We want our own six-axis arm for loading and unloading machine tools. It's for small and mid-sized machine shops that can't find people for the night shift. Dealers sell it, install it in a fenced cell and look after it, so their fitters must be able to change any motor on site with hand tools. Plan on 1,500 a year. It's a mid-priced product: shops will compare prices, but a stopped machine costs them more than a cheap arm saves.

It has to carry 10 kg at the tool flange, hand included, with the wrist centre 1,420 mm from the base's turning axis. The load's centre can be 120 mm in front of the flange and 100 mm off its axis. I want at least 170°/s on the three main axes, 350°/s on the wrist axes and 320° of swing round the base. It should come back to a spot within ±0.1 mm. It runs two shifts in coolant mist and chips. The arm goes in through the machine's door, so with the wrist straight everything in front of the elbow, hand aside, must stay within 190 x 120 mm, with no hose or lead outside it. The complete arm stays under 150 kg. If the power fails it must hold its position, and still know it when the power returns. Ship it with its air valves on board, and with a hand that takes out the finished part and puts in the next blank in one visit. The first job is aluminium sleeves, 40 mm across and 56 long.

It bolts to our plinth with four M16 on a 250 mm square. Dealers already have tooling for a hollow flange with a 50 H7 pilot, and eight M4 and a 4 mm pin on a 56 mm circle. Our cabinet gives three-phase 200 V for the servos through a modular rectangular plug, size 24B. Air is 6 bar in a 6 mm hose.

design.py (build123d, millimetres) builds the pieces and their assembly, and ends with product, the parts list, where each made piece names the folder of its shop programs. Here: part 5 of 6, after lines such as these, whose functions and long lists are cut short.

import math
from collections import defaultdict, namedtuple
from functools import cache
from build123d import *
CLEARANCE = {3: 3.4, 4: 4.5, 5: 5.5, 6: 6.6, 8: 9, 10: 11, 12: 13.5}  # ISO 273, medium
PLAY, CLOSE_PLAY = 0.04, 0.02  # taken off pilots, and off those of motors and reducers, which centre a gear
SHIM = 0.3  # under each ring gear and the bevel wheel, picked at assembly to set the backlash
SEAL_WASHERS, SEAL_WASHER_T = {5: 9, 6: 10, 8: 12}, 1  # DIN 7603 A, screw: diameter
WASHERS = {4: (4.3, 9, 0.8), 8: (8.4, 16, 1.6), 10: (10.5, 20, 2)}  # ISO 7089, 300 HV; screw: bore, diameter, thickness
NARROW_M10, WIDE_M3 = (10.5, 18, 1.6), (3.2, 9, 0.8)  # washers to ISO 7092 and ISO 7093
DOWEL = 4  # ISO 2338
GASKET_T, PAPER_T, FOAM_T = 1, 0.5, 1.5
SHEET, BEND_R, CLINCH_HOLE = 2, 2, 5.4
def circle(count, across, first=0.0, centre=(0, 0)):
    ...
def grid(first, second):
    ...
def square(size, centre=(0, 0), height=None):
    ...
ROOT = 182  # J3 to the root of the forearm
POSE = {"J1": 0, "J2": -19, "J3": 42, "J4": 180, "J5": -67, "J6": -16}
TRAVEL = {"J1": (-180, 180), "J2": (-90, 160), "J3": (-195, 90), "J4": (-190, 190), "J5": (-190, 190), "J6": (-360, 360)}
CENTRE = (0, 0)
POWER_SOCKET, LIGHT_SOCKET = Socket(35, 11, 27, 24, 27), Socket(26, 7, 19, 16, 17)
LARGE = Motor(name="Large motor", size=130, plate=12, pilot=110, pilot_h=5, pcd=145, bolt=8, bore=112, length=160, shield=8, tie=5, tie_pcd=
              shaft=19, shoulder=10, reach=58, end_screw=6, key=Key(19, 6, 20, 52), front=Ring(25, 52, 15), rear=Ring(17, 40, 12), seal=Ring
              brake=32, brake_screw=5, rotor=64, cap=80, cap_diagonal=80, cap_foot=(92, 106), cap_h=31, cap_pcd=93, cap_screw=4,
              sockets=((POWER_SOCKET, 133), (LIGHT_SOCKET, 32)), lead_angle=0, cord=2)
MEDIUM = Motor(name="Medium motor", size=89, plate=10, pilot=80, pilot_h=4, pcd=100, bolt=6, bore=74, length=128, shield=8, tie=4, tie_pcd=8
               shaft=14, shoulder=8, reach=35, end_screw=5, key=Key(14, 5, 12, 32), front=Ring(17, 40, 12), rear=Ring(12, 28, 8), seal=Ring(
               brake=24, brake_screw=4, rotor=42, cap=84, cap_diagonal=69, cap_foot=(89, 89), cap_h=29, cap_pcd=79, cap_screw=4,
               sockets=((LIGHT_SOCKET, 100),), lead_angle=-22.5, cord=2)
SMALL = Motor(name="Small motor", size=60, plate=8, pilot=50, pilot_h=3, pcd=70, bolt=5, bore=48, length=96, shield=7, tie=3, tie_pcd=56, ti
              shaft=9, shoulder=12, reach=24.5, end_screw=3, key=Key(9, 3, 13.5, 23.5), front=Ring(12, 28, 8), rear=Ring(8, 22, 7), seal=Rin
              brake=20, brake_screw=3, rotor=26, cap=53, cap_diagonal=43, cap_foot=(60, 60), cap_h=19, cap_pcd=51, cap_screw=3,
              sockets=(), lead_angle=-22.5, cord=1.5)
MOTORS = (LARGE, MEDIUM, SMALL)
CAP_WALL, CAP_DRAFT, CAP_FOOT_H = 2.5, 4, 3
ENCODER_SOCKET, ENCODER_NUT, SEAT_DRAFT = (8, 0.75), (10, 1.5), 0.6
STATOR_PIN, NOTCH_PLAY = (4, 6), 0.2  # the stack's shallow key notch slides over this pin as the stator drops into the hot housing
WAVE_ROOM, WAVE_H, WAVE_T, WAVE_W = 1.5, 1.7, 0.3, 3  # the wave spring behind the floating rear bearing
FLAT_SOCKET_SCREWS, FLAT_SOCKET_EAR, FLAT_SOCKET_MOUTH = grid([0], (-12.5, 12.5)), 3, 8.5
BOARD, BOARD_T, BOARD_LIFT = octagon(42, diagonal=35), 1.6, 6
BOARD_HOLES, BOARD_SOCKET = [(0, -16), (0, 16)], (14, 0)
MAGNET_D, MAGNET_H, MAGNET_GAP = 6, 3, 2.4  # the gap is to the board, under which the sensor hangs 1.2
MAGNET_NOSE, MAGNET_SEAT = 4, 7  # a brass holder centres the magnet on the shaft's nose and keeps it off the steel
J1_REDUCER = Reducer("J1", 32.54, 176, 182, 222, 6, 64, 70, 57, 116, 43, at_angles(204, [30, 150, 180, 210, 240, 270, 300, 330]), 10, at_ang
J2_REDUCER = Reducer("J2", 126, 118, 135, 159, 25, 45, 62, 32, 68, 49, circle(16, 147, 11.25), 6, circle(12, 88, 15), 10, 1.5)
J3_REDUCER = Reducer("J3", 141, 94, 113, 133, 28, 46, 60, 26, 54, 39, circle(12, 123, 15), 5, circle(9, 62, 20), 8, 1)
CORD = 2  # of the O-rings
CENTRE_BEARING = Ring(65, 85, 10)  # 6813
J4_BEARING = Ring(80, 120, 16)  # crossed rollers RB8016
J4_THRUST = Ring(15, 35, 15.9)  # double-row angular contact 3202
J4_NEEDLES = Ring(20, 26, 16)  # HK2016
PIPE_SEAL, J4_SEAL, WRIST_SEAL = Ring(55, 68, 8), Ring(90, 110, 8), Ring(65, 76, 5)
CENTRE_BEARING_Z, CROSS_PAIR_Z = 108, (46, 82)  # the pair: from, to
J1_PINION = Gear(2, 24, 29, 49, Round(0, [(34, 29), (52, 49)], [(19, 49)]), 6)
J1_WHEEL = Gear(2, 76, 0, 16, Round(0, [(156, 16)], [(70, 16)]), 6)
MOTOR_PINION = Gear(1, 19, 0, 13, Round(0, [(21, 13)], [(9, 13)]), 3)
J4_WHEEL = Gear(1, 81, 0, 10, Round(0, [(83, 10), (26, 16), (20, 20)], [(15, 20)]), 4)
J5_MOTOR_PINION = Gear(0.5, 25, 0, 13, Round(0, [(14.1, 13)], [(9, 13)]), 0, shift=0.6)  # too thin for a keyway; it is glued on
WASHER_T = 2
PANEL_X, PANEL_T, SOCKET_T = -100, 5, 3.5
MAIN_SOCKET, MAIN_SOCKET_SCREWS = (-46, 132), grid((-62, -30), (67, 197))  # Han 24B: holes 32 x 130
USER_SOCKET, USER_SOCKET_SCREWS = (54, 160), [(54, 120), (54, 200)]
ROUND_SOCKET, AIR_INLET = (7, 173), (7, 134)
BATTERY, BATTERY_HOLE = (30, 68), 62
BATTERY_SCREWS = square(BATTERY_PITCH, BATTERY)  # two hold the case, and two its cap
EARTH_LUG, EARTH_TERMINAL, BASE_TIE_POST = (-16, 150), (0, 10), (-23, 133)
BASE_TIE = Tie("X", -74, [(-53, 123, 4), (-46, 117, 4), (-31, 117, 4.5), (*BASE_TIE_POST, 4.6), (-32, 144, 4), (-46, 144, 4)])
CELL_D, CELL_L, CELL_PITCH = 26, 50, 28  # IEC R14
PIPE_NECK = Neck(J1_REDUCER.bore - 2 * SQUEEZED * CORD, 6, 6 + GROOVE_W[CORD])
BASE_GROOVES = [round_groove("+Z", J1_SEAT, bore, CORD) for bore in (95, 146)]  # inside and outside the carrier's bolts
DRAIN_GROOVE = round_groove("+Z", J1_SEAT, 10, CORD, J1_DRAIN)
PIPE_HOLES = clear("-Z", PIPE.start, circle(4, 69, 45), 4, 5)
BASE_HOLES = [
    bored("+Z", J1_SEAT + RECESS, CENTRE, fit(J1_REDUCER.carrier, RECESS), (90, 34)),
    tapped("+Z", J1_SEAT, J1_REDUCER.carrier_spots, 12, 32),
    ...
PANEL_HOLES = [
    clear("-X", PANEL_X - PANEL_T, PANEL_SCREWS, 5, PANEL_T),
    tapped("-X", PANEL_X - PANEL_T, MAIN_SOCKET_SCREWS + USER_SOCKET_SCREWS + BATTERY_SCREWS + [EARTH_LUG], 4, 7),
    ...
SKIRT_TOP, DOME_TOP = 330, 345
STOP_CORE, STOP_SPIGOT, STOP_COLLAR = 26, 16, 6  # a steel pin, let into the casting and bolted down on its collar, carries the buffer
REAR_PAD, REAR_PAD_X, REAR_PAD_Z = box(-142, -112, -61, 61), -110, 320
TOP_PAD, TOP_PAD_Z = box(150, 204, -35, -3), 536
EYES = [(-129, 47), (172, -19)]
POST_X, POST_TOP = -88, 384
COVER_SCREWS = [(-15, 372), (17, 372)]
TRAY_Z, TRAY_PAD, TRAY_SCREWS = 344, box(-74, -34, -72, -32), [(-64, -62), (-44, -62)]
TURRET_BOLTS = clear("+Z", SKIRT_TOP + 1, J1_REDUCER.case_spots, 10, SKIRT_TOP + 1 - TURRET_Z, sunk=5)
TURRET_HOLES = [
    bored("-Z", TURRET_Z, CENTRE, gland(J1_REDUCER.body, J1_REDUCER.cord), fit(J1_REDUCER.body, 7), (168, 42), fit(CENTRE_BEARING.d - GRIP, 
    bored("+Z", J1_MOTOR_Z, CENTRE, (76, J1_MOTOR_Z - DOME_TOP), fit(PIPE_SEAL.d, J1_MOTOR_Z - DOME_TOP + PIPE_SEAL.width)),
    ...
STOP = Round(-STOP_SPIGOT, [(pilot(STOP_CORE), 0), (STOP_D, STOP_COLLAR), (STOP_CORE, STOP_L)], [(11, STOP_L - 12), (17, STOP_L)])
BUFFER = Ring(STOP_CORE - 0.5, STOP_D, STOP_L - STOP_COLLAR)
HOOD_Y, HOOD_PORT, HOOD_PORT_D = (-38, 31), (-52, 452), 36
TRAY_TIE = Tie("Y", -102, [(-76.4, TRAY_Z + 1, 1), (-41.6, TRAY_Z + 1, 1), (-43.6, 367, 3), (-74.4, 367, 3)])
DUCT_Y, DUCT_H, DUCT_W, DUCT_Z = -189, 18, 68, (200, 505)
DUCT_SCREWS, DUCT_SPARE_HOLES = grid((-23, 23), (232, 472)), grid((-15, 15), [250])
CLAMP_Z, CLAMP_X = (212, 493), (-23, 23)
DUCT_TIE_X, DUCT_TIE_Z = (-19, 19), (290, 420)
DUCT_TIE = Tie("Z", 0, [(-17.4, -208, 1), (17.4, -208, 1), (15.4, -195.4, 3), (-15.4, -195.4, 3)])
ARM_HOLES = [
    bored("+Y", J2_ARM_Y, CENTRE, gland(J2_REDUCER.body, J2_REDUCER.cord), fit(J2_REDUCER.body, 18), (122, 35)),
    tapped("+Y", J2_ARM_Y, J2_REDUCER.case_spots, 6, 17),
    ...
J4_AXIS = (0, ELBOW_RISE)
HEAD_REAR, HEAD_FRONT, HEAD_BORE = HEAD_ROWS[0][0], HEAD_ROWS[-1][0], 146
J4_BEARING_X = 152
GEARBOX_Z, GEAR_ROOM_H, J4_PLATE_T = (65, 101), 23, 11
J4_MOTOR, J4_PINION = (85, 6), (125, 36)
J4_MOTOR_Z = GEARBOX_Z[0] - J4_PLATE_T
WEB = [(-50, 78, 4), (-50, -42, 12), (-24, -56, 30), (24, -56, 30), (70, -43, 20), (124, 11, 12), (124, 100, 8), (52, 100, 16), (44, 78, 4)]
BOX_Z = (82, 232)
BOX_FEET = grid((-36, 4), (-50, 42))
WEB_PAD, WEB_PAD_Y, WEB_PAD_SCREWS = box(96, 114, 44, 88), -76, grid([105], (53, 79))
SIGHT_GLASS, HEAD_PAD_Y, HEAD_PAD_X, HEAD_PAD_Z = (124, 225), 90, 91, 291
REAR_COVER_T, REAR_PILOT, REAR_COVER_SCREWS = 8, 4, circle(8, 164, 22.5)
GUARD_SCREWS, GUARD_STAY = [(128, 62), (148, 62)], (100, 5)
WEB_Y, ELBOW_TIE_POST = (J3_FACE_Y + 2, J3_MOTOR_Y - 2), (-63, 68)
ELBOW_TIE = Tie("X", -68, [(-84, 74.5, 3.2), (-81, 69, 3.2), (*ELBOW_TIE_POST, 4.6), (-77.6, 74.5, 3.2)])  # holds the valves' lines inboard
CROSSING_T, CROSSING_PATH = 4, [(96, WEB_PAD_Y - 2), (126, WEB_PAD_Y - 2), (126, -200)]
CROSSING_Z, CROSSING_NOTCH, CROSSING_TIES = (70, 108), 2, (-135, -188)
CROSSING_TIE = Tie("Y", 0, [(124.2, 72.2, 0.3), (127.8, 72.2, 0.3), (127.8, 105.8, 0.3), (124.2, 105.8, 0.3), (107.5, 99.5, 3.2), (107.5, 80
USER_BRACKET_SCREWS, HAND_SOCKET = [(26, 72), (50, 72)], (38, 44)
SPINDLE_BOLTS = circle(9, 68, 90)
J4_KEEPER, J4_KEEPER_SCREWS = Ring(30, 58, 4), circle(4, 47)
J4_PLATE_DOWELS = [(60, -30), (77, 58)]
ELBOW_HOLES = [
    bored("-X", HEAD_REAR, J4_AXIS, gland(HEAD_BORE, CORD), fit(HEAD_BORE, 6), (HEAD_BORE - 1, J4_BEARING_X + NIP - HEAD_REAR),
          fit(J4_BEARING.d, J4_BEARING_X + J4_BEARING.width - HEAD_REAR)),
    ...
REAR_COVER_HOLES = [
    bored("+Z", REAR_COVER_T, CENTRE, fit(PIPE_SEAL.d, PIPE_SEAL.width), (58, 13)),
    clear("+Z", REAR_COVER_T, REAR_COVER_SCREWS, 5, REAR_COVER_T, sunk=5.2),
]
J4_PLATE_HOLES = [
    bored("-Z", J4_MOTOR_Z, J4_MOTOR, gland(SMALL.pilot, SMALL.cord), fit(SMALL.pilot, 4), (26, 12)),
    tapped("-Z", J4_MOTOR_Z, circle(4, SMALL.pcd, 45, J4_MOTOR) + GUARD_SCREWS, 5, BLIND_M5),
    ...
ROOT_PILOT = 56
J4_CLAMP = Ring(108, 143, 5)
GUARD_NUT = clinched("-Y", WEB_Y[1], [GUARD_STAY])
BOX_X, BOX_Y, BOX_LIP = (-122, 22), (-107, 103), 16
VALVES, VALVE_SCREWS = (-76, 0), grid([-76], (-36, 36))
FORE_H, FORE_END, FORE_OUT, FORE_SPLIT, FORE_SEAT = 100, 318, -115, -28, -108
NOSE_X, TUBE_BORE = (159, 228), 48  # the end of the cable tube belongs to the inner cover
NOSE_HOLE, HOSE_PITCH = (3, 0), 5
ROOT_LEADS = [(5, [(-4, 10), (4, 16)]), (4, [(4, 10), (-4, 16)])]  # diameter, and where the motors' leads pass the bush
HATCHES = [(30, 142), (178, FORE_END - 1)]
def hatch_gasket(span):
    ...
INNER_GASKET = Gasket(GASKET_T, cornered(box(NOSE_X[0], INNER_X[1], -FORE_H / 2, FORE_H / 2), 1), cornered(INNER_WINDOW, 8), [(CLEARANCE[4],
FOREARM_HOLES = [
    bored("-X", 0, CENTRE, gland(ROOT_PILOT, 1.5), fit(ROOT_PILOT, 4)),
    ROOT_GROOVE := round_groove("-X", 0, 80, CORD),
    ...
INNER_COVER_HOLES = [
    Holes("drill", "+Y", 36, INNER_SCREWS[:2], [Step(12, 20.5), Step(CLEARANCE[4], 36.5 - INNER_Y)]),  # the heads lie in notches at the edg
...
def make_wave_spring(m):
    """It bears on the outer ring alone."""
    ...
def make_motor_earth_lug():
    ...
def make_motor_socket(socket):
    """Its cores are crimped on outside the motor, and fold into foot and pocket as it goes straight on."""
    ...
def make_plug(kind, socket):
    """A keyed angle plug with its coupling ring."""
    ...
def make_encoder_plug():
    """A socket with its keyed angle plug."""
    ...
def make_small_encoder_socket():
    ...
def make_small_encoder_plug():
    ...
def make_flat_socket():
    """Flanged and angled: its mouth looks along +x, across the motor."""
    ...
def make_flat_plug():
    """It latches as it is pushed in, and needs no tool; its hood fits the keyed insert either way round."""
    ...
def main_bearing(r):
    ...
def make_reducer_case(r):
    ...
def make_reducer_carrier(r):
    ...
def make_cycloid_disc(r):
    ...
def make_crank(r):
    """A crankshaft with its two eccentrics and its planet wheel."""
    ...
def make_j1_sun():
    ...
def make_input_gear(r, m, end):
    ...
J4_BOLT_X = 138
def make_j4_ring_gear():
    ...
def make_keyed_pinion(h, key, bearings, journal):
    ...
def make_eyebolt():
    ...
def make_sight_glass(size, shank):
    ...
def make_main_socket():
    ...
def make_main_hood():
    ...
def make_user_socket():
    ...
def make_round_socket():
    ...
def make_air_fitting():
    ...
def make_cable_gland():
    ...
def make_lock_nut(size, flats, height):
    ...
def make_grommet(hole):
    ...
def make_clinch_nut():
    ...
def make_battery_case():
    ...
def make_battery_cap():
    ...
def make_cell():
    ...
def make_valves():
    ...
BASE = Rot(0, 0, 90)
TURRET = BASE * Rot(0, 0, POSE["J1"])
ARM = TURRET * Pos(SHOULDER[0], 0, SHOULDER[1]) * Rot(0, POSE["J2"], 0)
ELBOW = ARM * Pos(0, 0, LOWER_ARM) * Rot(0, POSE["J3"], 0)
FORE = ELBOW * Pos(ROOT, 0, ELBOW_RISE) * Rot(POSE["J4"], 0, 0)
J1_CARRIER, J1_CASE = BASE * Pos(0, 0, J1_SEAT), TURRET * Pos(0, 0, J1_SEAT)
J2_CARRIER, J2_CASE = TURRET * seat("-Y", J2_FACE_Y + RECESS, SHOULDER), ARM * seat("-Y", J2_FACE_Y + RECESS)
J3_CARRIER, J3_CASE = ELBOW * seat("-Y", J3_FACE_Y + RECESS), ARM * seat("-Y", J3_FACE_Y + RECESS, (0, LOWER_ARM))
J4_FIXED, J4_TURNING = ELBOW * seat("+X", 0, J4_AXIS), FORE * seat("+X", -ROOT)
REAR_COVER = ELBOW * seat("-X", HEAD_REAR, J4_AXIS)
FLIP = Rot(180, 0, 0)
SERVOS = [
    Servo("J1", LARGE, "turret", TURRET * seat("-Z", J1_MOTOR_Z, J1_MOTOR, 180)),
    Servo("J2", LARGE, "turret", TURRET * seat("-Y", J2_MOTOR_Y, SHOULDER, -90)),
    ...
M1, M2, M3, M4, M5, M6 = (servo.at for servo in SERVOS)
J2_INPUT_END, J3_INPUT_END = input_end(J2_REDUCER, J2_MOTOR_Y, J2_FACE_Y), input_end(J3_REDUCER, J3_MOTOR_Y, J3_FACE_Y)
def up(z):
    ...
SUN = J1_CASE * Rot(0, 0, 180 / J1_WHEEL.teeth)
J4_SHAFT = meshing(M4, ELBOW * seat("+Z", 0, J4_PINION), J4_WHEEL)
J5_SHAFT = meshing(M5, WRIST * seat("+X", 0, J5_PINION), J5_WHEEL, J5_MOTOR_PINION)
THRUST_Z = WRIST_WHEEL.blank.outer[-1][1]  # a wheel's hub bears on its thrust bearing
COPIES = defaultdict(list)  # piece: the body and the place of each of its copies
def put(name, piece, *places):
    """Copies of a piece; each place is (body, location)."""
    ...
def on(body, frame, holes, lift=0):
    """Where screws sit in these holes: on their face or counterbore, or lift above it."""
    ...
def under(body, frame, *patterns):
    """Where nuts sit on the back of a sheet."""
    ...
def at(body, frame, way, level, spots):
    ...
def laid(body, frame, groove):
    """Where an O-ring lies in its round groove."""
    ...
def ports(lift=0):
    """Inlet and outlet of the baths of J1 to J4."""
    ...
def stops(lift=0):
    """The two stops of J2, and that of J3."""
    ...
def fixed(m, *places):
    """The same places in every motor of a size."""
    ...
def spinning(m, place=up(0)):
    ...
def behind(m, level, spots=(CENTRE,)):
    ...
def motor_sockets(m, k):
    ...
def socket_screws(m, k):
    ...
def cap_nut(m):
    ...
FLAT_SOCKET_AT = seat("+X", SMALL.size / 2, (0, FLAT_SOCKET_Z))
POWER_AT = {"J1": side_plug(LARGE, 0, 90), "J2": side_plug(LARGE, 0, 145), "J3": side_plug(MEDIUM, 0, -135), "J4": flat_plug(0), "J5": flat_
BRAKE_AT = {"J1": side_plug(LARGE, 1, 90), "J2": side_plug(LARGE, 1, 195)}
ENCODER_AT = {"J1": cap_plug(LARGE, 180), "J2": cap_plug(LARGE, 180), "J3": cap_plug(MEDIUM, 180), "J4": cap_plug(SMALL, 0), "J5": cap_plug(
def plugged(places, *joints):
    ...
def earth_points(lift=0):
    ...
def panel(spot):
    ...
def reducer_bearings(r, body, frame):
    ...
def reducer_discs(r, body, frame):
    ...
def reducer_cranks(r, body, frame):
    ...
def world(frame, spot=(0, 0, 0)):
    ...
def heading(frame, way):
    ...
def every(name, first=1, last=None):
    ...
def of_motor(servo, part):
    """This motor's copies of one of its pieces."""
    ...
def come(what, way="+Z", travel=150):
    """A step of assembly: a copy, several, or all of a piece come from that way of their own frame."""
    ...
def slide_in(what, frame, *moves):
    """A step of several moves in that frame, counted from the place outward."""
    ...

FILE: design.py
def tied(name):
    return {"put": every(f"{name} cable tie"), "in_place": "tied"}


def rings(name, k=1):
    return [f"{name} outer-{k}", f"{name} inner-{k}"]


def pressed_pair(name):
    """Two bearings go on a shaft's tail, up to its shoulder."""
    return [come(rings(name, k), "-Z") for k in (1, 2)]


def group(name, way, steps, travel=200):
    """Built aside, then put in from that way of its first piece."""
    return [{"group": name, "steps": steps}, {**come(steps[0]["put"], way, travel), "put": [f"@{name}"]}]


def reducer_copies(r):
    return [copy for part in ("carrier", "case", "main bearing", "disc", "crank") for copy in every(f"{r.joint} reducer {part}")]


def motor_steps(servo, *fittings):
    """A motor is built on the bench, gets its gear and sockets, and is bolted to its seat. The last fitting is the encoder's socket."""
    def part(name, way="-Z"):
        return come(of_motor(servo, f"{name} outer") + of_motor(servo, f"{name} inner") if name.endswith("bearing") else of_motor(servo, name), way, 250)

    key = f"{servo.size.name} key"
    keys = [copy for copy, (body, _) in zip(every(key), COPIES[key]) if body == f"{servo.joint} rotor"]  # none in J5's motor
    steps = [*map(part, ("flange", "front bearing", "shaft")), part("seal", "+Z"), come(of_motor(servo, "brake") + of_motor(servo, "brake disc"), "-Z", 250), part("brake screw", "+Z"),
             part("rotor"), *group(f"{servo.joint} stator", "-Z", [part("housing"), part("Stator pin", "+Z"), part("stator")]), part("rear bearing"),
             *group(f"{servo.joint} shield", "-Z", [part(name, "+Z") for name in ("shield", "wave spring", "Motor earth lug", "Motor earth screw")]),
             *[part(name, "+Z") for name in ("tie bolt", "Magnet holder", "Encoder magnet", "Board spacer", "Encoder board", "Board screw", "gasket")],
             *group(f"{servo.joint} motor cap", "+Z", [part("cap", "+Z"), come(fittings[-1]), come(of_motor(servo, "Encoder socket nut"), travel=10)]),
             part("cap screw", "+Z"), part("O-ring", "+Z"), *[come(copy, "+X", 250) for copy in keys], *map(come, fittings[:-1])]
    return [*group(f"{servo.joint} motor", "-Z", steps), part("bolt", "+Z")]


def large_motor_steps(k, *gear):
    return motor_steps(SERVOS[k - 1], *gear, f"Power socket-{k}", every("Power socket screw", 4 * k - 3, 4 * k),
                       f"Brake socket-{k}", every("Motor socket screw", 4 * k - 3, 4 * k), f"Encoder plug-{k}")


def small_motor_steps(k, pinion):
    fittings = [f"{name}-{k}" for name in ("Motor pinion washer", "Motor pinion screw", "Small power socket")]
    return motor_steps(SERVOS[2 + k], pinion, *fittings, of_motor(SERVOS[2 + k], "Small plug screw"), f"Small encoder socket-{k}")


def plug_steps():
    """The laid harness is plugged to the motors in the arm: J5 through the inner window, J6 through the rear hatch."""
    return [slide_in("Brake plug-2", TURRET, (0, 0, -8), (0, 40, 0), (200, 0, 0)), come("Power plug-2"), come("J3 power plug"),
            *[slide_in(f"Small {kind} plug-1", ELBOW, (-8, 0, 0), (0, 150, 0)) for kind in ("power", "encoder")],
            *[come(f"Small {kind} plug-{k}", way, 80) for k in (2, 3) for kind, way in (("power", "+Z"), ("encoder", "+X"))]]


def screwed_in(name, hypoid, shaft, steps):
    """A hypoid pinion with its bearing is turned into mesh as it goes in."""
    built, step = group(name, "-Z", steps, hypoid.end + 10)
    return [built, {**step, "lead": hypoid.hand * hypoid.starts * hypoid.pitch, "at": world(shaft)}]


def j6_drive_steps():
    """The unit goes down the empty bay clear of its pad, and is held on it through the front hatch."""
    steps = [come("J6 bracket"), come("J6 case dowel"), come("Collar seal"), *group("drive shaft", "-Z", [come("J6 drive shaft"), *pressed_pair("Drive shaft bearing")]),
             come("J6 bearing washer"), come("J6 bearing screw"), come("J6 case gasket", "-Z"), come("Wrist wheel key", "+X"), come("Wrist wheel", "-Z"),
             come("Wrist washer"), come("Wrist end screw"), come("J6 gear case", "-X"), come("J6 case screw"), *small_motor_steps(3, "Motor pinion-2")]
    return [{"group": "J6 drive", "steps": steps}, slide_in("@J6 drive", FORE, (0, -0.5, 0), (FORE_END, 0, 0)), come("J6 bracket dowel"), come("J6 bracket screw")]


def wrist_steps():
    """The J5/J6 gearbox with the J5 motor."""
    return [
        come("Wrist housing"), come("J5 needle bearing", "-Z"), come("Wrist needle bearing", "-Z"),
        come(rings("Wrist bearing"), "-Z"), come("J5 retainer O-ring"), come("J5 retainer", "-Z"), come("J5 retainer screw"),
        come("Wrist seal-1", "-Z"), come("J5 hub", "-Z"), come("J5 ring dowel"), come("J5 shim"), come("J5 ring gear"), come("J5 ring screw"),
        come(rings("Cross shaft bearing"), "-Z"), come("Cross shaft spacer"), come(rings("Cross shaft bearing", 2)),
        *screwed_in("J5 pinion", J5_HYPOID, J5_SHAFT, [come("J5 hypoid pinion"), *pressed_pair("J5 thrust bearing"), come("J5 wheel key", "+X")]),
        *group("J6 pinion", "-Z", [come("J6 hypoid pinion"), *pressed_pair("Wrist thrust bearing"), come("J6 pinion nut"), come("Coupling", "-Z"), come("Coupling pin")]),
        come("Wrist keeper", "-X"), come("Wrist keeper screw"), come("J5 wheel", "-Z"), come("J5 wheel washer"), come("J5 wheel screw"),
        *group("motor plate", "-X", [come("Wrist motor plate"), come("Wrist dowel"), come("Drive shaft seal-1"), come("Wrist plate O-ring", "+X")]), *small_motor_steps(2, "J5 motor pinion")]


def order():
    return [
        come("Base"), come("Base inner O-ring"), come("Base outer O-ring"), come("Drain O-ring"),
        *group("J1 reducer", "+Z", [come([*reducer_copies(J1_REDUCER), "J1 reducer centre bearing-1", "J1 reducer input gear-1"]),
                                    *group("pipe", "-Z", [come("Cable pipe"), come("Pipe O-ring")]), come("Pipe screw")]),
        come("J1 carrier bolt"), come("Centre gear key", "+X"), come("Centre gear"), come(rings("Centre bearing")),
        come("J1 O-ring"), come("Turret"), come("J1 case washer"), come("J1 case bolt"), come("Pipe seal-1", "-Z"),
        *[come(every(name, 1, 2)) for name in ("J2 stop", "Stop buffer", "Stop bolt")],
        *large_motor_steps(1, "J1 pinion", "J1 pinion washer", "J1 pinion screw"), come("J2 carrier O-ring"),
        *group("lower arm", "-Y", [come("Lower arm"), *[step for r in (J2_REDUCER, J3_REDUCER) for step in (
            come(f"{r.joint} O-ring", "-Z"), come(reducer_copies(r), "-Z"), come(f"{r.joint} case bolt"))]]),
        come("J2 carrier washer"), come("J2 carrier bolt"), *large_motor_steps(2, "J2 reducer input gear", "J2 draw bolt"),
        *group("elbow", "+Y", [come("Elbow casing"), come("J3 carrier O-ring"), *map(come, ("Tie post-2", "J2 stop-3", "Stop buffer-3", "Stop bolt-3"))]),
        come("J3 carrier washer"), come("J3 carrier bolt"),
        *motor_steps(SERVOS[2], "J3 reducer input gear", "J3 draw bolt", "J3 power socket", every("Motor socket screw", 9), "Encoder plug-3"),
        come(rings("J4 bearing"), "-Z"), come("J4 clamp ring", "-Z"), come("J4 clamp washer"), come("J4 clamp screw"), come("J4 seal", "-Z"), come("J4 spindle"), come("J4 shim", "-Z"), come("J4 ring gear", "-Z"),
        *group("forearm", "+X", [come("Forearm"), come("Forearm inner O-ring", "-Z"), come("Forearm outer O-ring")]), come("Spindle bolt"),
        come("Rear cover O-ring"), come("Rear cover"), come("Rear cover screw"), come("Pipe seal-2", "-Z"), come("J4 needle bearing", "-Z"),
        *screwed_in("J4 pinion", J4_HYPOID, J4_SHAFT, [come("J4 hypoid pinion"), come(rings("J4 thrust bearing"), "-Z"), come("J4 wheel key", "+X")]),
        come("J4 keeper"), come("Keeper screw"), come("J4 wheel", "-Z"), come("J4 wheel washer"), come("J4 wheel screw"),
        *group("J4 plate", "-Z", [come("J4 motor plate"), come("J4 plate dowel"), come("J4 plate O-ring")]), come("J4 plate screw"), *small_motor_steps(1, "Motor pinion-1"),
        *j6_drive_steps(), *group("wrist gearbox", "+X", wrist_steps()), come("Wrist screw"), come("Wrist long washer"), come("Wrist long screw"),
        come("Bevel pinion", "-Z"), come("J6 shim"), come("J6 ring gear"), come("Cross shaft washer"), come("Cross shaft screw"),
        *group("tilt body", "+Y", [
            come("Tilt body"), come("Tilt body dowel"), come("Sleeve seal"), *map(come, every("Tilt body O-ring")),
            *group("flange", "+Z", [come("J6 housing"), come(rings("Wrist bearing", 2)), come("J6 cap O-ring"), come("J6 seal cap"), come("J6 cap screw"), come("Wrist seal-2", "-Z"),
                                    come("Tool flange"), come("Bevel shim", "-Z"), come("Bevel wheel key", "+X", 3), come("Bevel wheel", "-Z"), come("Ring nut", "-Z"), come("Wear ring", "-Z")]),
            come("J6 housing screw")]), come("Tilt body screw"),
        *group("wrist cover", "-Y", [come("Wrist cover"), come("Wrist cover O-ring")]), come("Wrist cover screw"),
        *map(come, ("Wrist sight glass", "Wrist port washer", "Wrist port plug", "J4 sight glass")), *[come(copy, travel=60) for copy in every("Port washer") + every("Port plug")],
        *plug_steps(), come("Cable bush", "-Z"),  # the bush is closed round the threaded leads, and pushed home through the spindle
        *group("guard", "-Z", [come("Motor guard"), come("Guard nut", travel=40)]), come("Guard screw"), come("Guard stay screw"),
        come("Inner cover gasket", "-Z"), come("Nose gasket", travel=40), {"group": "inner cover", "steps": [come("Inner cover"), come("Hose bush")]},
        slide_in("@inner cover", FORE, (0.8, 0.8, 0), (0, 150, 0)), come("Inner cover long screw"), come("Inner cover screw"),
        come("Rear hatch gasket"), come("Front hatch gasket"), come("Rear hatch", "-Y"), come("Front hatch", "-Y"), come("Hatch screw"),
        come("Cable tray"), come("Tray screw"), tied("Tray"), tied("Elbow"),
        *group("cable cover", "+Z", [come("Cable cover"), come("Cable cover side", "-Y"), come("Grommet-1")]), come("Cable cover screw"), come("Eyebolt"),
        come("Brake plug-1"), come("Power plug-1"),  # once their leads are out through the cover's port
        come("Arm cover spacer"), *group("arm cover", "-Y", [come("Arm cover"), come("Arm cover nut"), tied("Arm")]), come("Arm cover screw"), come("Cable clamp"), come("Clamp screw"),
        *group("connector plate", "-X", [*map(come, ("Connector plate", "Earth lug", "Earth lug screw", "Tie post-1")), tied("Base")]), come("Connector plate screw"),
        come("Earth washer"), come("Earth screw"), come("Main socket"), come("User socket"), come("Socket screw"), come("Round socket-1"), come("Air fitting-1"),
        come("Battery case"), come("Battery screw"), come("Cell"), come("Battery cap"), come("Battery cap screw"), come("Main plug"),
        *group("hand socket", "-X", [come("Socket bracket"), come("Round socket-2"), come("Socket nut")]), come("Socket bracket screw"),
        *group("box floor", "+Z", [come("Valve box floor"), *[come(nut, travel=40) for nut in every("Floor nut")]]), come("Valve box screw"), come("Valve block"), come("Valve screw"),
        *group("box hood", "+Z", [come("Valve box roof"), come("Roof nut"), come("Valve box wall", "+X"), come("Grommet-2")]), come("Hood screw"),
        come("Harness bracket", "-Y"), come("Harness bracket screw"), tied("Bracket"),
        *group("box lid", "-X", [come("Valve box lid"), *map(come, ("Cable gland", "Gland nut", "Air fitting-2", "Fitting nut"))]), come("Lid screw"),
        *group("post", "+Z", [*map(come, ("Gripper post", "Hand dowel-1", "Hand dowel-2"))]), come("Tool screw"),
        come("Gripper block"), come("Post screw"), *map(come, every("Hand dowel", 3)),
        *[step for k in (1, 2) for step in (come([f"Gripper-{k}", f"Gripper pinion-{k}", *every("Gripper jaw", 2 * k - 1, 2 * k)]), come(every("Gripper screw", 4 * k - 3, 4 * k)),
                                            come(every("Finger", 2 * k - 1, 2 * k)), come(every("Finger screw", 4 * k - 3, 4 * k)))],
        come("Work piece")]


def hinge(name, carrier, body, frame, way="+Z"):
    joint = {"name": name, "type": "hinge", "on": carrier, "moves": body, "at": world(frame), "axis": heading(frame, way)}
    return {**joint, "range": [end - POSE[name] for end in TRAVEL[name]]} if name in TRAVEL else joint


def couple(follower, driver, ratio, *between, **words):
    return {"follows": follower, "drive": driver, "ratio": ratio, "between": list(between), **words}


def drive(k, rated, peak, speed, **words):
    servo = SERVOS[k - 1]
    return {"joint": servo.joint, "by": of_motor(servo, "stator") + of_motor(servo, "rotor"), "rated": rated, "peak": peak, "speed": speed, "brake": True, **words}


if __name__ == "__main__":
    assembly = Compound(children=[
        *put("Base", make_base(), ("base", BASE)),  # Base
        *put("Connector plate", make_connector_plate(), ("base", BASE)),  # Connector plate
        *put("Connector plate screw", make_screw(5, 12), *on("base", BASE, PANEL_HOLES[0])),  # Connector plate screw
        *put("Main socket", make_main_socket(), panel(MAIN_SOCKET)),  # Main socket
        *put("Main plug", make_main_hood(), panel(MAIN_SOCKET)),  # Main plug
        *put("User socket", make_user_socket(), panel(USER_SOCKET)),  # User socket
        *put("Socket screw", make_screw(4, 8), *at("base", BASE, "-X", PANEL_X - PANEL_T - SOCKET_T, MAIN_SOCKET_SCREWS + USER_SOCKET_SCREWS)),  # Socket screw
        *put("Round socket", make_round_socket(), panel(ROUND_SOCKET), *on("elbow", ELBOW, SOCKET_HOLE)),  # Round socket
        *put("Air fitting", make_air_fitting(), panel(AIR_INLET), *on("elbow", ELBOW, LID_HOLES[2])),  # Air fitting
        *put("Battery case", make_battery_case(), panel(BATTERY)),  # Battery case
        *put("Cell", make_cell(), *at(*panel(BATTERY), "+Z", -41, square(CELL_PITCH))),  # Cell
        *put("Battery cap", make_battery_cap(), panel(BATTERY)),  # Battery cap
        *put("Battery screw", make_screw(4, 8), *at("base", BASE, "-X", PANEL_X - PANEL_T - SOCKET_T, BATTERY_SCREWS[1::2])),  # Battery screw
        *put("Battery cap screw", make_screw(4, 12), *at("base", BASE, "-X", PANEL_X - PANEL_T - SOCKET_T - 4, BATTERY_SCREWS[::2])),  # Battery cap screw
        *put("Earth lug", make_earth_lug(), *at("base", BASE, "+X", PANEL_X, [EARTH_LUG])),  # Earth lug
        *put("Earth lug screw", make_screw(4, 6), *at("base", BASE, "+X", PANEL_X + 1, [EARTH_LUG])),  # Earth lug screw
        *put("Earth washer", make_tube(6.4, 12, 1.6), *at("base", BASE, "-X", PANEL_X, [EARTH_TERMINAL])),  # Earth washer
        *put("Earth screw", make_screw(6, 10), *at("base", BASE, "-X", PANEL_X - 1.6, [EARTH_TERMINAL])),  # Earth screw
        *put("Tie post", make_tie_post(), *at("base", BASE, "+X", PANEL_X, [BASE_TIE_POST]), *at("elbow", ELBOW, "-X", WEB[0][0], [ELBOW_TIE_POST])),  # Tie post
        *put("Base cable tie", make_tie(BASE_TIE), ("base", BASE)),  # Base cable tie
        *put("Base inner O-ring", make_o_ring(*ring_size(BASE_GROOVES[0])), laid("base", BASE, BASE_GROOVES[0])),  # Base inner O-ring
        *put("Base outer O-ring", make_o_ring(*ring_size(BASE_GROOVES[1])), laid("base", BASE, BASE_GROOVES[1])),  # Base outer O-ring
        *put("Drain O-ring", make_o_ring(*ring_size(DRAIN_GROOVE)), laid("base", BASE, DRAIN_GROOVE)),  # Drain O-ring
        *put("J1 reducer carrier", make_reducer_carrier(J1_REDUCER), ("base", J1_CARRIER)),  # J1 reducer carrier
        *put("J1 reducer case", make_reducer_case(J1_REDUCER), ("turret", J1_CASE)),  # J1 reducer case
        *put("J1 reducer main bearing", make_tube(*main_bearing(J1_REDUCER)), *reducer_bearings(J1_REDUCER, "turret", J1_CASE)),  # J1 reducer main bearing
        *put("J1 reducer disc", make_cycloid_disc(J1_REDUCER), *reducer_discs(J1_REDUCER, "base", J1_CARRIER)),  # J1 reducer disc
        *put("J1 reducer crank", make_crank(J1_REDUCER), *reducer_cranks(J1_REDUCER, "base", J1_CARRIER)),  # J1 reducer crank
        *put("J1 O-ring", make_o_ring(J1_REDUCER.body, J1_REDUCER.cord), ("turret", J1_CASE * up(J1_REDUCER.flange_to + 0.4 * J1_REDUCER.cord))),  # J1 O-ring
        *put("J1 reducer centre bearing", make_tube(65 + PLAY, *CENTRE_BEARING[1:]), ("base", J1_CARRIER * up(J1_REDUCER.length - CENTRE_BEARING.width))),  # J1 reducer centre bearing

        *put("J1 reducer input gear", make_j1_sun(), ("centre gear", SUN)),  # J1 reducer input gear
        *put("Cable pipe", make_cable_pipe(), ("base", J1_CARRIER)),  # Cable pipe
        *put("Pipe O-ring", make_o_ring(53, CORD), ("base", J1_CARRIER * up((PIPE_NECK.start + PIPE_NECK.end) / 2))),  # Pipe O-ring
        *put("Pipe screw", make_screw(4, 12), *on("base", J1_CARRIER, PIPE_HOLES)),  # Pipe screw
        *put("J1 carrier bolt", make_screw(12, 80), *on("base", BASE, BASE_HOLES[1], J1_REDUCER.length - 12.5)),  # J1 carrier bolt
        *put("Centre gear", make_gear(J1_WHEEL), ("centre gear", SUN * up(SUN_KEY.start - 1))),  # Centre gear
        *put("Centre gear key", make_key(SUN_KEY), ("centre gear", SUN)),  # Centre gear key
        *put("Centre bearing inner", make_inner_ring(CENTRE_BEARING), ("centre gear", SUN * up(CENTRE_BEARING_Z))),  # Centre bearing inner
        *put("Centre bearing outer", make_outer_ring(CENTRE_BEARING), ("turret", SUN * up(CENTRE_BEARING_Z))),  # Centre bearing outer
        *put("Turret", make_turret(), ("turret", TURRET)),  # Turret
        *put("J1 case washer", make_tube(*NARROW_M10), *on("turret", TURRET, TURRET_BOLTS)),  # J1 case washer
        *put("J1 case bolt", make_screw(10, 70), *on("turret", TURRET, TURRET_BOLTS, NARROW_M10[2])),  # J1 case bolt
        *put("Pipe seal", make_seal(PIPE_SEAL), ("turret", TURRET * up(DOME_TOP) * FLIP), ("elbow", REAR_COVER * up(REAR_COVER_T) * FLIP)),  # Pipe seal
        *put("Eyebolt", make_eyebolt(), *[("turret", TURRET * seat("+Z", z, spot, -20)) for z, spot in zip((REAR_PAD_Z, TOP_PAD_Z), EYES)]),  # Eyebolt
        *put("J2 stop", make_j2_stop(), *stops()),  # J2 stop
        *put("Stop buffer", make_tube(*BUFFER), *stops(STOP_COLLAR)),  # Stop buffer
        *put("Stop bolt", make_screw(10, 60), *stops(STOP.inner[0][1])),  # Stop bolt
        *put("Cable cover", make_cable_cover(), ("turret", TURRET)),  # Cable cover
        *put("Cable cover side", make_cover_side(), ("turret", TURRET)),  # Cable cover side
        *put("Grommet", make_grommet(HOOD_PORT_D), *at("turret", TURRET, "+Y", HOOD_Y[1], [HOOD_PORT]), *at("elbow", ELBOW, "+X", BOX_X[1], [J4_AXIS])),  # Grommet
        *put("Cable cover screw", make_screw(6, 12), *at("turret", TURRET, "-X", POST_X - SHEET, COVER_SCREWS)),  # Cable cover screw
        *put("Cable tray", make_cable_tray(), ("turret", TURRET)),  # Cable tray
        *put("Tray cable tie", make_tie(TRAY_TIE), ("turret", TURRET)),  # Tray cable tie
        *put("Tray screw", make_screw(6, 12), *at("turret", TURRET, "+Z", TRAY_Z + SHEET, TRAY_SCREWS)),  # Tray screw
        *put("Port washer", make_seal_washer(8), *ports()),  # Port washer
        *put("Port plug", make_screw(8, 10), *ports(SEAL_WASHER_T)),  # Port plug
        *put("Large motor flange", make_motor_flange(LARGE), *fixed(LARGE)),  # Large motor flange
        *put("Large motor housing", make_motor_housing(LARGE), *fixed(LARGE)),  # Large motor housing
        *put("Large motor shield", make_motor_shield(LARGE), *fixed(LARGE)),  # Large motor shield
        *put("Large motor shaft", make_motor_shaft(LARGE), *spinning(LARGE)),  # Large motor shaft
        *put("Large motor stator", make_stator(LARGE), *fixed(LARGE)),  # Large motor stator
        *put("Large motor rotor", make_rotor(LARGE), *spinning(LARGE)),  # Large motor rotor
        *put("Large motor brake", make_brake_body(LARGE), *fixed(LARGE)),  # Large motor brake
        *put("Large motor brake disc", make_brake_disc(LARGE), *spinning(LARGE)),  # Large motor brake disc
        *put("Large motor brake screw", make_screw(5, 40), *behind(LARGE, flange_back(LARGE) - LARGE.brake, brake_spots(LARGE))),  # Large motor brake screw
        *put("Large motor front bearing outer", make_outer_ring(LARGE.front), *fixed(LARGE, up(flange_back(LARGE)))),  # Large motor front bearing outer
        *put("Large motor front bearing inner", make_inner_ring(LARGE.front), *spinning(LARGE, up(flange_back(LARGE)))),  # Large motor front bearing inner
        *put("Large motor rear bearing outer", make_floating_ring(LARGE.rear, False), *fixed(LARGE, up(housing_end(LARGE) + WAVE_ROOM))),  # Large motor rear bearing outer
        *put("Large motor rear bearing inner", make_floating_ring(LARGE.rear, True), *spinning(LARGE, up(housing_end(LARGE) + WAVE_ROOM))),  # Large motor rear bearing inner
        *put("Large motor wave spring", make_wave_spring(LARGE), *fixed(LARGE, up(housing_end(LARGE)))),  # Large motor wave spring
        *put("Large motor seal", make_seal(LARGE.seal), *fixed(LARGE, up(LARGE.pilot_h - LARGE.seal.width))),  # Large motor seal
        *put("Large motor key", make_key(LARGE.key), *spinning(LARGE)),  # Large motor key
        *put("Large motor tie bolt", make_screw(LARGE.tie, LARGE.tie_length), *behind(LARGE, LARGE.tie + 0.3 - LARGE.length, tie_spots(LARGE))),  # Large motor tie bolt
        *put("Large motor gasket", make_gasket(cap_gasket(LARGE)), *behind(LARGE, -LARGE.length)),  # Large motor gasket
        *put("Large motor cap", make_motor_cap(LARGE), *behind(LARGE, cap_level(LARGE))),  # Large motor cap
        *put("Large motor cap screw", make_screw(4, 12), *behind(LARGE, cap_level(LARGE) - CAP_FOOT_H, circle(4, LARGE.cap_pcd, 45))),  # Large motor cap screw
        *put("Large motor O-ring", make_o_ring(LARGE.pilot, LARGE.cord), *fixed(LARGE, up(0.4 * LARGE.cord))),  # Large motor O-ring
        *put("Large motor bolt", make_screw(8, 25), *behind(LARGE, -LARGE.plate, circle(4, LARGE.pcd, 45))),  # Large motor bolt
        *put("J1 pinion", make_gear(J1_PINION), ("J1 rotor", M1 * up(LARGE.shoulder))),  # J1 pinion
        *put("J1 pinion washer", make_end_washer(6), ("J1 rotor", M1 * up(LARGE.shoulder + J1_PINION.end))),  # J1 pinion washer
        *put("J1 pinion screw", make_screw(6, 16), ("J1 rotor", M1 * up(LARGE.shoulder + J1_PINION.end + WASHER_T))),  # J1 pinion screw
        *put("J2 reducer carrier", make_reducer_carrier(J2_REDUCER), ("turret", J2_CARRIER)),  # J2 reducer carrier
        *put("J2 reducer case", make_reducer_case(J2_REDUCER), ("lower arm", J2_CASE)),  # J2 reducer case
        *put("J2 reducer main bearing", make_tube(*main_bearing(J2_REDUCER)), *reducer_bearings(J2_REDUCER, "lower arm", J2_CASE)),  # J2 reducer main bearing
        *put("J2 reducer disc", make_cycloid_disc(J2_REDUCER), *reducer_discs(J2_REDUCER, "turret", J2_CARRIER)),  # J2 reducer disc
        *put("J2 reducer crank", make_crank(J2_REDUCER), *reducer_cranks(J2_REDUCER, "turret", J2_CARRIER)),  # J2 reducer crank
        *put("J2 O-ring", make_o_ring(J2_REDUCER.body, J2_REDUCER.cord), ("lower arm", J2_CASE * up(J2_REDUCER.flange_to + 0.4 * J2_REDUCER.cord))),  # J2 O-ring
        *put("J2 reducer input gear", make_input_gear(J2_REDUCER, LARGE, J2_INPUT_END), ("J2 rotor", M2)),  # J2 reducer input gear
        *put("J2 draw bolt", make_screw(6, 60), ("J2 rotor", M2 * up(J2_INPUT_END))),  # J2 draw bolt
        *put("J2 carrier O-ring", make_o_ring(*ring_size(J2_GROOVE)), laid("turret", TURRET, J2_GROOVE)),  # J2 carrier O-ring
        *put("J2 carrier washer", make_tube(*WASHERS[10]), *on("turret", TURRET, J2_CARRIER_BOLTS)),  # J2 carrier washer
        *put("J2 carrier bolt", make_screw(10, 30), *on("turret", TURRET, J2_CARRIER_BOLTS, WASHERS[10][2])),  # J2 carrier bolt
        *put("J2 case bolt", make_screw(6, 35), *on("lower arm", ARM, ARM_HOLES[1], J2_REDUCER.flange_to - J2_REDUCER.flange_from)),  # J2 case bolt
        *put("Lower arm", make_lower_arm(), ("lower arm", ARM)),  # Lower arm
        *put("Arm cover", make_arm_cover(), ("lower arm", ARM)),  # Arm cover
        *put("Arm cover spacer", make_tube(CLEARANCE[6], 11, DUCT_H), *at("lower arm", ARM, "-Y", DUCT_Y, DUCT_SCREWS)),  # Arm cover spacer
        *put("Arm cover screw", make_screw(6, 30), *at("lower arm", ARM, "-Y", DUCT_HOLES.level, DUCT_SCREWS)),  # Arm cover screw
        *put("Arm cover nut", make_clinch_nut(), *under("lower arm", ARM, DUCT_HOLES)),  # Arm cover nut
        *put("Arm cable tie", make_tie(DUCT_TIE), *[("lower arm", ARM * up(z)) for z in DUCT_TIE_Z]),  # Arm cable tie
        *put("Cable clamp", make_cable_clamp(), *at("lower arm", ARM, "-Y", DUCT_HOLES.level, grid([0], CLAMP_Z))),  # Cable clamp
        *put("Clamp screw", make_screw(4, 8), *on("lower arm", ARM, DUCT_HOLES, SHEET)),  # Clamp screw
        *put("J3 reducer carrier", make_reducer_carrier(J3_REDUCER), ("elbow", J3_CARRIER)),  # J3 reducer carrier
        *put("J3 reducer case", make_reducer_case(J3_REDUCER), ("lower arm", J3_CASE)),  # J3 reducer case
        *put("J3 reducer main bearing", make_tube(*main_bearing(J3_REDUCER)), *reducer_bearings(J3_REDUCER, "lower arm", J3_CASE)),  # J3 reducer main bearing
        *put("J3 reducer disc", make_cycloid_disc(J3_REDUCER), *reducer_discs(J3_REDUCER, "elbow", J3_CARRIER)),  # J3 reducer disc
        *put("J3 reducer crank", make_crank(J3_REDUCER), *reducer_cranks(J3_REDUCER, "elbow", J3_CARRIER)),  # J3 reducer crank
        *put("J3 O-ring", make_o_ring(J3_REDUCER.body, J3_REDUCER.cord), ("lower arm", J3_CASE * up(J3_REDUCER.flange_to + 0.4 * J3_REDUCER.cord))),  # J3 O-ring
        *put("J3 reducer input gear", make_input_gear(J3_REDUCER, MEDIUM, J3_INPUT_END), ("J3 rotor", M3)),  # J3 reducer input gear
        *put("J3 draw bolt", make_screw(5, 70), ("J3 rotor", M3 * up(J3_INPUT_END))),  # J3 draw bolt
        *put("J3 carrier O-ring", make_o_ring(*ring_size(J3_GROOVE)), laid("elbow", ELBOW, J3_GROOVE)),  # J3 carrier O-ring
        *put("J3 carrier washer", make_tube(*WASHERS[8]), *on("elbow", ELBOW, J3_CARRIER_BOLTS)),  # J3 carrier washer
        *put("J3 carrier bolt", make_screw(8, 25), *on("elbow", ELBOW, J3_CARRIER_BOLTS, WASHERS[8][2])),  # J3 carrier bolt
        *put("J3 case bolt", make_screw(5, 30), *on("lower arm", ARM, ARM_HOLES[3], J3_REDUCER.flange_to - J3_REDUCER.flange_from)),  # J3 case bolt
        *put("Medium motor flange", make_motor_flange(MEDIUM), *fixed(MEDIUM)),  # Medium motor flange
        *put("Medium motor housing", make_motor_housing(MEDIUM), *fixed(MEDIUM)),  # Medium motor housing
        *put("Medium motor shield", make_motor_shield(MEDIUM), *fixed(MEDIUM)),  # Medium motor shield
        *put("Medium motor shaft", make_motor_shaft(MEDIUM), *spinning(MEDIUM)),  # Medium motor shaft
        *put("Medium motor stator", make_stator(MEDIUM), *fixed(MEDIUM)),  # Medium motor stator
        *put("Medium motor rotor", make_rotor(MEDIUM), *spinning(MEDIUM)),  # Medium motor rotor
        *put("Medium motor brake", make_brake_body(MEDIUM), *fixed(MEDIUM)),  # Medium motor brake
        *put("Medium motor brake disc", make_brake_disc(MEDIUM), *spinning(MEDIUM)),  # Medium motor brake disc
        *put("Medium motor brake screw", make_screw(4, 30), *behind(MEDIUM, flange_back(MEDIUM) - MEDIUM.brake, brake_spots(MEDIUM))),  # Medium motor brake screw
        *put("Medium motor front bearing outer", make_outer_ring(MEDIUM.front), *fixed(MEDIUM, up(flange_back(MEDIUM)))),  # Medium motor front bearing outer
        *put("Medium motor front bearing inner", make_inner_ring(MEDIUM.front), *spinning(MEDIUM, up(flange_back(MEDIUM)))),  # Medium motor front bearing inner
        *put("Medium motor rear bearing outer", make_floating_ring(MEDIUM.rear, False), *fixed(MEDIUM, up(housing_end(MEDIUM) + WAVE_ROOM))),  # Medium motor rear bearing outer
        *put("Medium motor rear bearing inner", make_floating_ring(MEDIUM.rear, True), *spinning(MEDIUM, up(housing_end(MEDIUM) + WAVE_ROOM))),  # Medium motor rear bearing inner
        *put("Medium motor wave spring", make_wave_spring(MEDIUM), *fixed(MEDIUM, up(housing_end(MEDIUM)))),  # Medium motor wave spring
        *put("Medium motor seal", make_seal(MEDIUM.seal), *fixed(MEDIUM, up(MEDIUM.pilot_h - MEDIUM.seal.width))),  # Medium motor seal
        *put("Medium motor key", make_key(MEDIUM.key), *spinning(MEDIUM)),  # Medium motor key
        *put("Medium motor tie bolt", make_screw(MEDIUM.tie, MEDIUM.tie_length), *behind(MEDIUM, MEDIUM.tie + 0.3 - MEDIUM.length, tie_spots(MEDIUM))),  # Medium motor tie bolt
        *put("Medium motor gasket", make_gasket(cap_gasket(MEDIUM)), *behind(MEDIUM, -MEDIUM.length)),  # Medium motor gasket
        *put("Medium motor cap", make_motor_cap(MEDIUM), *behind(MEDIUM, cap_level(MEDIUM))),  # Medium motor cap
        *put("Medium motor cap screw", make_screw(4, 10), *behind(MEDIUM, cap_level(MEDIUM) - CAP_FOOT_H, circle(4, MEDIUM.cap_pcd, 45))),  # Medium motor cap screw
        *put("Medium motor O-ring", make_o_ring(MEDIUM.pilot, MEDIUM.cord), *fixed(MEDIUM, up(0.4 * MEDIUM.cord))),  # Medium motor O-ring
        *put("Medium motor bolt", make_screw(6, 20), *behind(MEDIUM, -MEDIUM.plate, circle(4, MEDIUM.pcd, 45))),  # Medium motor bolt
        *put("Elbow casing", make_elbow_casing(), ("elbow", ELBOW)),  # Elbow casing
        *put("Elbow cable tie", make_tie(ELBOW_TIE), ("elbow", ELBOW)),  # Elbow cable tie
        *put("Harness bracket", make_harness_bracket(), ("elbow", ELBOW)),  # Harness bracket
        *put("Harness bracket screw", make_screw(6, 14), *at("elbow", ELBOW, "-Y", WEB_PAD_Y - CROSSING_T, WEB_PAD_SCREWS)),  # Harness bracket screw
        *put("Bracket cable tie", make_tie(CROSSING_TIE), *[("elbow", ELBOW * Pos(0, y)) for y in CROSSING_TIES]),  # Bracket cable tie
        *put("J4 sight glass", make_sight_glass(20, 10), *at("elbow", ELBOW, "+Y", HEAD_PAD_Y, [SIGHT_GLASS])),  # J4 sight glass
        *put("J4 bearing outer", make_roller_ring(J4_BEARING, False), ("elbow", J4_FIXED * up(J4_BEARING_X))),  # J4 bearing outer
        *put("J4 bearing inner", make_roller_ring(J4_BEARING, True), ("forearm", J4_FIXED * up(J4_BEARING_X))),  # J4 bearing inner
        *put("J4 clamp ring", make_j4_clamp_ring(), ("elbow", J4_FIXED * up(J4_BEARING_X - J4_CLAMP.width))),  # J4 clamp ring
        *put("J4 clamp washer", make_seal_washer(5), *on("elbow", ELBOW, J4_CLAMP_BOLTS)),  # J4 clamp washer
        *put("J4 clamp screw", make_screw(5, 30), *on("elbow", ELBOW, J4_CLAMP_BOLTS, SEAL_WASHER_T)),  # J4 clamp screw
        *put("J4 seal", make_seal(J4_SEAL), ("elbow", J4_FIXED * up(HEAD_FRONT) * FLIP)),  # J4 seal
        *put("J4 spindle", make_j4_spindle(), ("forearm", J4_TURNING)),  # J4 spindle
        *put("J4 shim", make_tube(J4_BEARING.bore + 0.1, 96, SHIM), ("forearm", J4_TURNING * up(J4_BEARING_X - SHIM))),  # J4 shim
        *put("J4 ring gear", make_j4_ring_gear(), ("forearm", J4_TURNING)),  # J4 ring gear
        *put("Spindle bolt", make_screw(6, 60), *at("forearm", J4_TURNING, "-Z", J4_BOLT_X, SPINDLE_BOLTS)),  # Spindle bolt
        *put("Rear cover", make_rear_cover(), ("elbow", REAR_COVER)),  # Rear cover
        *put("Rear cover O-ring", make_o_ring(HEAD_BORE, CORD), ("elbow", REAR_COVER * up(-0.4 * CORD))),  # Rear cover O-ring
        *put("Rear cover screw", make_screw(5, 12), *on("elbow", REAR_COVER, REAR_COVER_HOLES[1])),  # Rear cover screw
        *put("J4 hypoid pinion", make_keyed_pinion(J4_HYPOID, J4_PINION_KEY, J4_THRUST.width, J4_NEEDLES.bore), ("J4 pinion", J4_SHAFT)),  # J4 hypoid pinion
        *put("J4 needle bearing", make_needle_bearing(J4_NEEDLES), ("elbow", J4_SHAFT * up(46))),  # J4 needle bearing
        *put("J4 thrust bearing outer", make_outer_ring(J4_THRUST), ("elbow", J4_SHAFT * up(THRUST_Z))),  # J4 thrust bearing outer
        *put("J4 thrust bearing inner", make_inner_ring(J4_THRUST), ("J4 pinion", J4_SHAFT * up(THRUST_Z))),  # J4 thrust bearing inner
        *put("J4 keeper", make_j4_keeper(), *at("elbow", ELBOW, "-Z", GEARBOX_Z[0] + GEAR_ROOM_H, [J4_PINION])),  # J4 keeper
        *put("Keeper screw", make_screw(4, 12), *at("elbow", ELBOW * Pos(*J4_PINION), "-Z", GEARBOX_Z[0] + GEAR_ROOM_H - J4_KEEPER.width, J4_KEEPER_SCREWS)),  # Keeper screw
        *put("J4 wheel", make_gear(J4_WHEEL), ("J4 pinion", J4_SHAFT)),  # J4 wheel
        *put("J4 wheel key", make_key(J4_PINION_KEY), ("J4 pinion", J4_SHAFT)),  # J4 wheel key
        *put("J4 wheel washer", make_end_washer(5), ("J4 pinion", J4_SHAFT * FLIP)),  # J4 wheel washer
        *put("J4 wheel screw", make_screw(5, 12), ("J4 pinion", J4_SHAFT * FLIP * up(WASHER_T))),  # J4 wheel screw
        *put("J4 motor plate", make_j4_motor_plate(), ("elbow", ELBOW)),  # J4 motor plate
        *put("J4 plate O-ring", make_groove_ring(J4_PLATE_GROOVE), ("elbow", ELBOW)),  # J4 plate O-ring
        *put("J4 plate dowel", make_tube(0, DOWEL, 16), *at("elbow", ELBOW, "-Z", GEARBOX_Z[0] + 6, J4_PLATE_DOWELS)),  # J4 plate dowel
        *put("J4 plate screw", make_screw(5, 20), *on("elbow", ELBOW, J4_PLATE_BOLTS)),  # J4 plate screw
        *put("Small motor flange", make_motor_flange(SMALL), *fixed(SMALL)),  # Small motor flange
        *put("Small motor housing", make_motor_housing(SMALL), *fixed(SMALL)),  # Small motor housing
        *put("Small motor shield", make_motor_shield(SMALL), *fixed(SMALL)),  # Small motor shield
        *put("Small motor shaft", make_motor_shaft(SMALL), *spinning(SMALL)),  # Small motor shaft
        *put("Small motor stator", make_stator(SMALL), *fixed(SMALL)),  # Small motor stator
        *put("Small motor rotor", make_rotor(SMALL), *spinning(SMALL)),  # Small motor rotor
        *put("Small motor brake", make_brake_body(SMALL), *fixed(SMALL)),  # Small motor brake
        *put("Small motor brake disc", make_brake_disc(SMALL), *spinning(SMALL)),  # Small motor brake disc
        *put("Small motor brake screw", make_screw(3, 25), *behind(SMALL, flange_back(SMALL) - SMALL.brake, brake_spots(SMALL))),  # Small motor brake screw
        *put("Small motor front bearing outer", make_outer_ring(SMALL.front), *fixed(SMALL, up(flange_back(SMALL)))),  # Small motor front bearing outer
        *put("Small motor front bearing inner", make_inner_ring(SMALL.front), *spinning(SMALL, up(flange_back(SMALL)))),  # Small motor front bearing inner
        *put("Small motor rear bearing outer", make_floating_ring(SMALL.rear, False), *fixed(SMALL, up(housing_end(SMALL) + WAVE_ROOM))),  # Small motor rear bearing outer
        *put("Small motor rear bearing inner", make_floating_ring(SMALL.rear, True), *spinning(SMALL, up(housing_end(SMALL) + WAVE_ROOM))),  # Small motor rear bearing inner
        *put("Small motor wave spring", make_wave_spring(SMALL), *fixed(SMALL, up(housing_end(SMALL)))),  # Small motor wave spring
        *put("Small motor seal", make_seal(SMALL.seal), *fixed(SMALL, up(SMALL.pilot_h - SMALL.seal.width))),  # Small motor seal
        *put("Small motor key", make_key(SMALL.key), *[place for place in spinning(SMALL) if place[0] != "J5 rotor"]),  # Small motor key
        *put("Small motor tie bolt", make_screw(SMALL.tie, SMALL.tie_length), *behind(SMALL, SMALL.tie + 0.3 - SMALL.length, tie_spots(SMALL))),  # Small motor tie bolt
        *put("Small motor gasket", make_gasket(cap_gasket(SMALL)), *behind(SMALL, -SMALL.length)),  # Small motor gasket
        *put("Small motor cap", make_motor_cap(SMALL), *behind(SMALL, cap_level(SMALL))),  # Small motor cap
        *put("Small motor cap screw", make_screw(3, 10), *behind(SMALL, cap_level(SMALL) - CAP_FOOT_H, circle(4, SMALL.cap_pcd, 45))),  # Small motor cap screw
        *put("Small motor O-ring", make_o_ring(SMALL.pilot, SMALL.cord), *fixed(SMALL, up(0.4 * SMALL.cord))),  # Small motor O-ring
        *put("Small motor bolt", make_screw(5, 14), *behind(SMALL, -SMALL.plate, circle(4, SMALL.pcd, 45))),  # Small motor bolt
        *put("Motor pinion", make_gear(MOTOR_PINION), ("J4 rotor", M4 * up(SMALL.shoulder)), ("J6 rotor", M6 * up(SMALL.shoulder))),  # Motor pinion
        *put("J5 motor pinion", make_gear(J5_MOTOR_PINION), ("J5 rotor", M5 * up(SMALL.shoulder))),  # J5 motor pinion
        *put("Motor pinion washer", make_end_washer(3), *spinning(SMALL, up(SMALL.shoulder + MOTOR_PINION.end))),  # Motor pinion washer
        *put("Motor pinion screw", make_screw(3, 10), *spinning(SMALL, up(SMALL.shoulder + MOTOR_PINION.end + WASHER_T))),  # Motor pinion screw
        *put("Magnet holder", make_magnet_holder(), *[place for m in MOTORS for place in spinning(m, up(holder_level(m)) * FLIP)]),  # Magnet holder
        *put("Encoder magnet", make_tube(0, MAGNET_D, MAGNET_H), *[place for m in MOTORS for place in spinning(m, up(holder_level(m) - MAGNET_SEAT) * FLIP)]),  # Encoder magnet
        *put("Motor earth lug", make_motor_earth_lug(), *earth_points()),  # Motor earth lug
        *put("Motor earth screw", make_screw(4, 6), *earth_points(1)),  # Motor earth screw
        *put("Encoder board", make_encoder_board(), *[place for m in MOTORS for place in behind(m, -m.length - BOARD_LIFT)]),  # Encoder board
        *put("Encoder socket nut", make_lock_nut(ENCODER_SOCKET[0], *ENCODER_NUT), *[place for m in MOTORS for place in fixed(m, cap_nut(m))]),  # Encoder socket nut
        *put("Stator pin", make_tube(0, *STATOR_PIN), *[place for m in MOTORS for place in fixed(m, seat("+Y", pin_tip(m), pin_spot(m)))]),  # Stator pin
        *put("Board spacer", make_tube(3.2, 5, BOARD_LIFT), *[place for m in MOTORS for place in behind(m, -m.length, BOARD_HOLES)]),  # Board spacer
        *put("Board screw", make_screw(3, 12), *[place for m in MOTORS for place in behind(m, -m.length - BOARD_LIFT - BOARD_T, BOARD_HOLES)]),  # Board screw
        *put("Power socket", make_motor_socket(POWER_SOCKET), *motor_sockets(LARGE, 0)),  # Power socket
        *put("Brake socket", make_motor_socket(LIGHT_SOCKET), *motor_sockets(LARGE, 1)),  # Brake socket
        *put("J3 power socket", make_motor_socket(LIGHT_SOCKET), *motor_sockets(MEDIUM, 0)),  # J3 power socket
        *put("Power socket screw", make_screw(3, 16), *socket_screws(LARGE, 0)),  # Power socket screw
        *put("Motor socket screw", make_screw(3, 12), *socket_screws(LARGE, 1), *socket_screws(MEDIUM, 0)),  # Motor socket screw
        *put("Power plug", make_plug("Power plug", POWER_SOCKET), *plugged(POWER_AT, "J1", "J2")),  # Power plug
        *put("Brake plug", make_plug("Brake plug", LIGHT_SOCKET), *plugged(BRAKE_AT, "J1", "J2")),  # Brake plug
        *put("J3 power plug", make_plug("J3 power plug", LIGHT_SOCKET), *plugged(POWER_AT, "J3")),  # J3 power plug
        *put("Encoder plug", make_encoder_plug(), *plugged(ENCODER_AT, "J1", "J2", "J3")),  # Encoder plug
        *put("Small power socket", make_flat_socket(), *fixed(SMALL, FLAT_SOCKET_AT)),  # Small power socket
        *put("Small plug screw", make_screw(3, 8), *[place for foot in fixed(SMALL, FLAT_SOCKET_AT) for place in at(*foot, "+Z", FLAT_SOCKET_EAR, FLAT_SOCKET_SCREWS)]),  # Small plug screw
        *put("Small power plug", make_flat_plug(), *plugged(POWER_AT, "J4", "J5", "J6")),  # Small power plug
        *put("Small encoder socket", make_small_encoder_socket(), *plugged(ENCODER_AT, "J4", "J5", "J6")),  # Small encoder socket
        *put("Small encoder plug", make_small_encoder_plug(), *plugged(ENCODER_AT, "J4", "J5", "J6")),  # Small encoder plug
        *put("Motor guard", make_motor_guard(), ("elbow", ELBOW)),  # Motor guard
        *put("Guard nut", make_clinch_nut(), *under("elbow", ELBOW, GUARD_NUT)),  # Guard nut
        *put("Guard stay screw", make_screw(4, 25), *on("elbow", ELBOW, GUARD_BOLT)),  # Guard stay screw
        *put("Guard screw", make_screw(5, 8), *at("elbow", ELBOW, "-Z", J4_MOTOR_Z - SHEET, GUARD_SCREWS)),  # Guard screw
        *put("Socket bracket", make_socket_bracket(), ("elbow", ELBOW)),  # Socket bracket
        *put("Socket bracket screw", make_screw(4, 10), *at("elbow", ELBOW, "-X", BRACKET_X, USER_BRACKET_SCREWS)),  # Socket bracket screw
        *put("Valve box wall", make_box_wall(), ("elbow", ELBOW)),  # Valve box wall
        *put("Valve box floor", make_box_floor(), ("elbow", ELBOW)),  # Valve box floor
        *put("Valve box roof", make_box_roof(), ("elbow", ELBOW)),  # Valve box roof
        *put("Floor nut", make_clinch_nut(), *under("elbow", ELBOW, *FLOOR_HOLES)),  # Floor nut
        *put("Roof nut", make_clinch_nut(), *under("elbow", ELBOW, ROOF_HOLES)),  # Roof nut
        *put("Hood screw", make_screw(4, 8), *on("elbow", ELBOW, FLOOR_HOLES[2], SHEET)),  # Hood screw
        *put("Valve box screw", make_screw(6, 12), *at("elbow", ELBOW, "+Z", BOX_Z[0] + SHEET, BOX_FEET)),  # Valve box screw
        *put("Valve block", make_valves(), *at("elbow", ELBOW, "+Z", BOX_Z[0] + SHEET, [VALVES])),  # Valve block
        *put("Valve screw", make_screw(4, 10), *on("elbow", ELBOW, FLOOR_HOLES[1], 6)),  # Valve screw
        *put("Valve box lid", make_box_lid(), ("elbow", ELBOW)),  # Valve box lid
        *put("Lid screw", make_screw(4, 8), *on("elbow", ELBOW, LID_HOLES[0])),  # Lid screw
        *put("Cable gland", make_cable_gland(), *on("elbow", ELBOW, LID_HOLES[1])),  # Cable gland
        *put("Gland nut", make_lock_nut(20, 26, 5), *under("elbow", ELBOW, LID_HOLES[1])),  # Gland nut
        *put("Fitting nut", make_lock_nut(12, 18, 6), *under("elbow", ELBOW, LID_HOLES[2])),  # Fitting nut
        *put("Socket nut", make_lock_nut(20, 24, 3), *under("elbow", ELBOW, SOCKET_HOLE)),  # Socket nut

        *put("Forearm", make_forearm(), ("forearm", FORE)),  # Forearm
        *put("Forearm inner O-ring", make_o_ring(ROOT_PILOT, 1.5), ("forearm", J4_TURNING * up(ROOT + 0.6))),  # Forearm inner O-ring
        *put("Forearm outer O-ring", make_o_ring(*ring_size(ROOT_GROOVE)), laid("forearm", FORE, ROOT_GROOVE)),  # Forearm outer O-ring
        *put("Cable bush", make_bush(TUBE_BORE, ROOT_LEADS), *at("forearm", FORE, "+X", 5, [CENTRE])),  # Cable bush
        *put("Inner cover", make_inner_cover(), ("forearm", FORE)),  # Inner cover
        *put("Inner cover gasket", make_gasket(INNER_GASKET), *at("forearm", FORE, "-Y", FORE_SPLIT + GASKET_T, [CENTRE])),  # Inner cover gasket
        *put("Nose gasket", make_gasket(nose_gasket()), *at("forearm", FORE, "+X", NOSE_X[0], [CENTRE])),  # Nose gasket
        *put("Hose bush", make_bush(NOSE_BORE.steps[0].d), *at("forearm", FORE, "+X", NOSE_BORE.level + 2, [NOSE_HOLE])),  # Hose bush
        *put("Rear hatch gasket", make_gasket(hatch_gasket(HATCHES[0])), *at("forearm", FORE, "-Y", FORE_SEAT, [CENTRE])),  # Rear hatch gasket
        *put("Front hatch gasket", make_gasket(hatch_gasket(HATCHES[1])), *at("forearm", FORE, "-Y", FORE_SEAT, [CENTRE])),  # Front hatch gasket
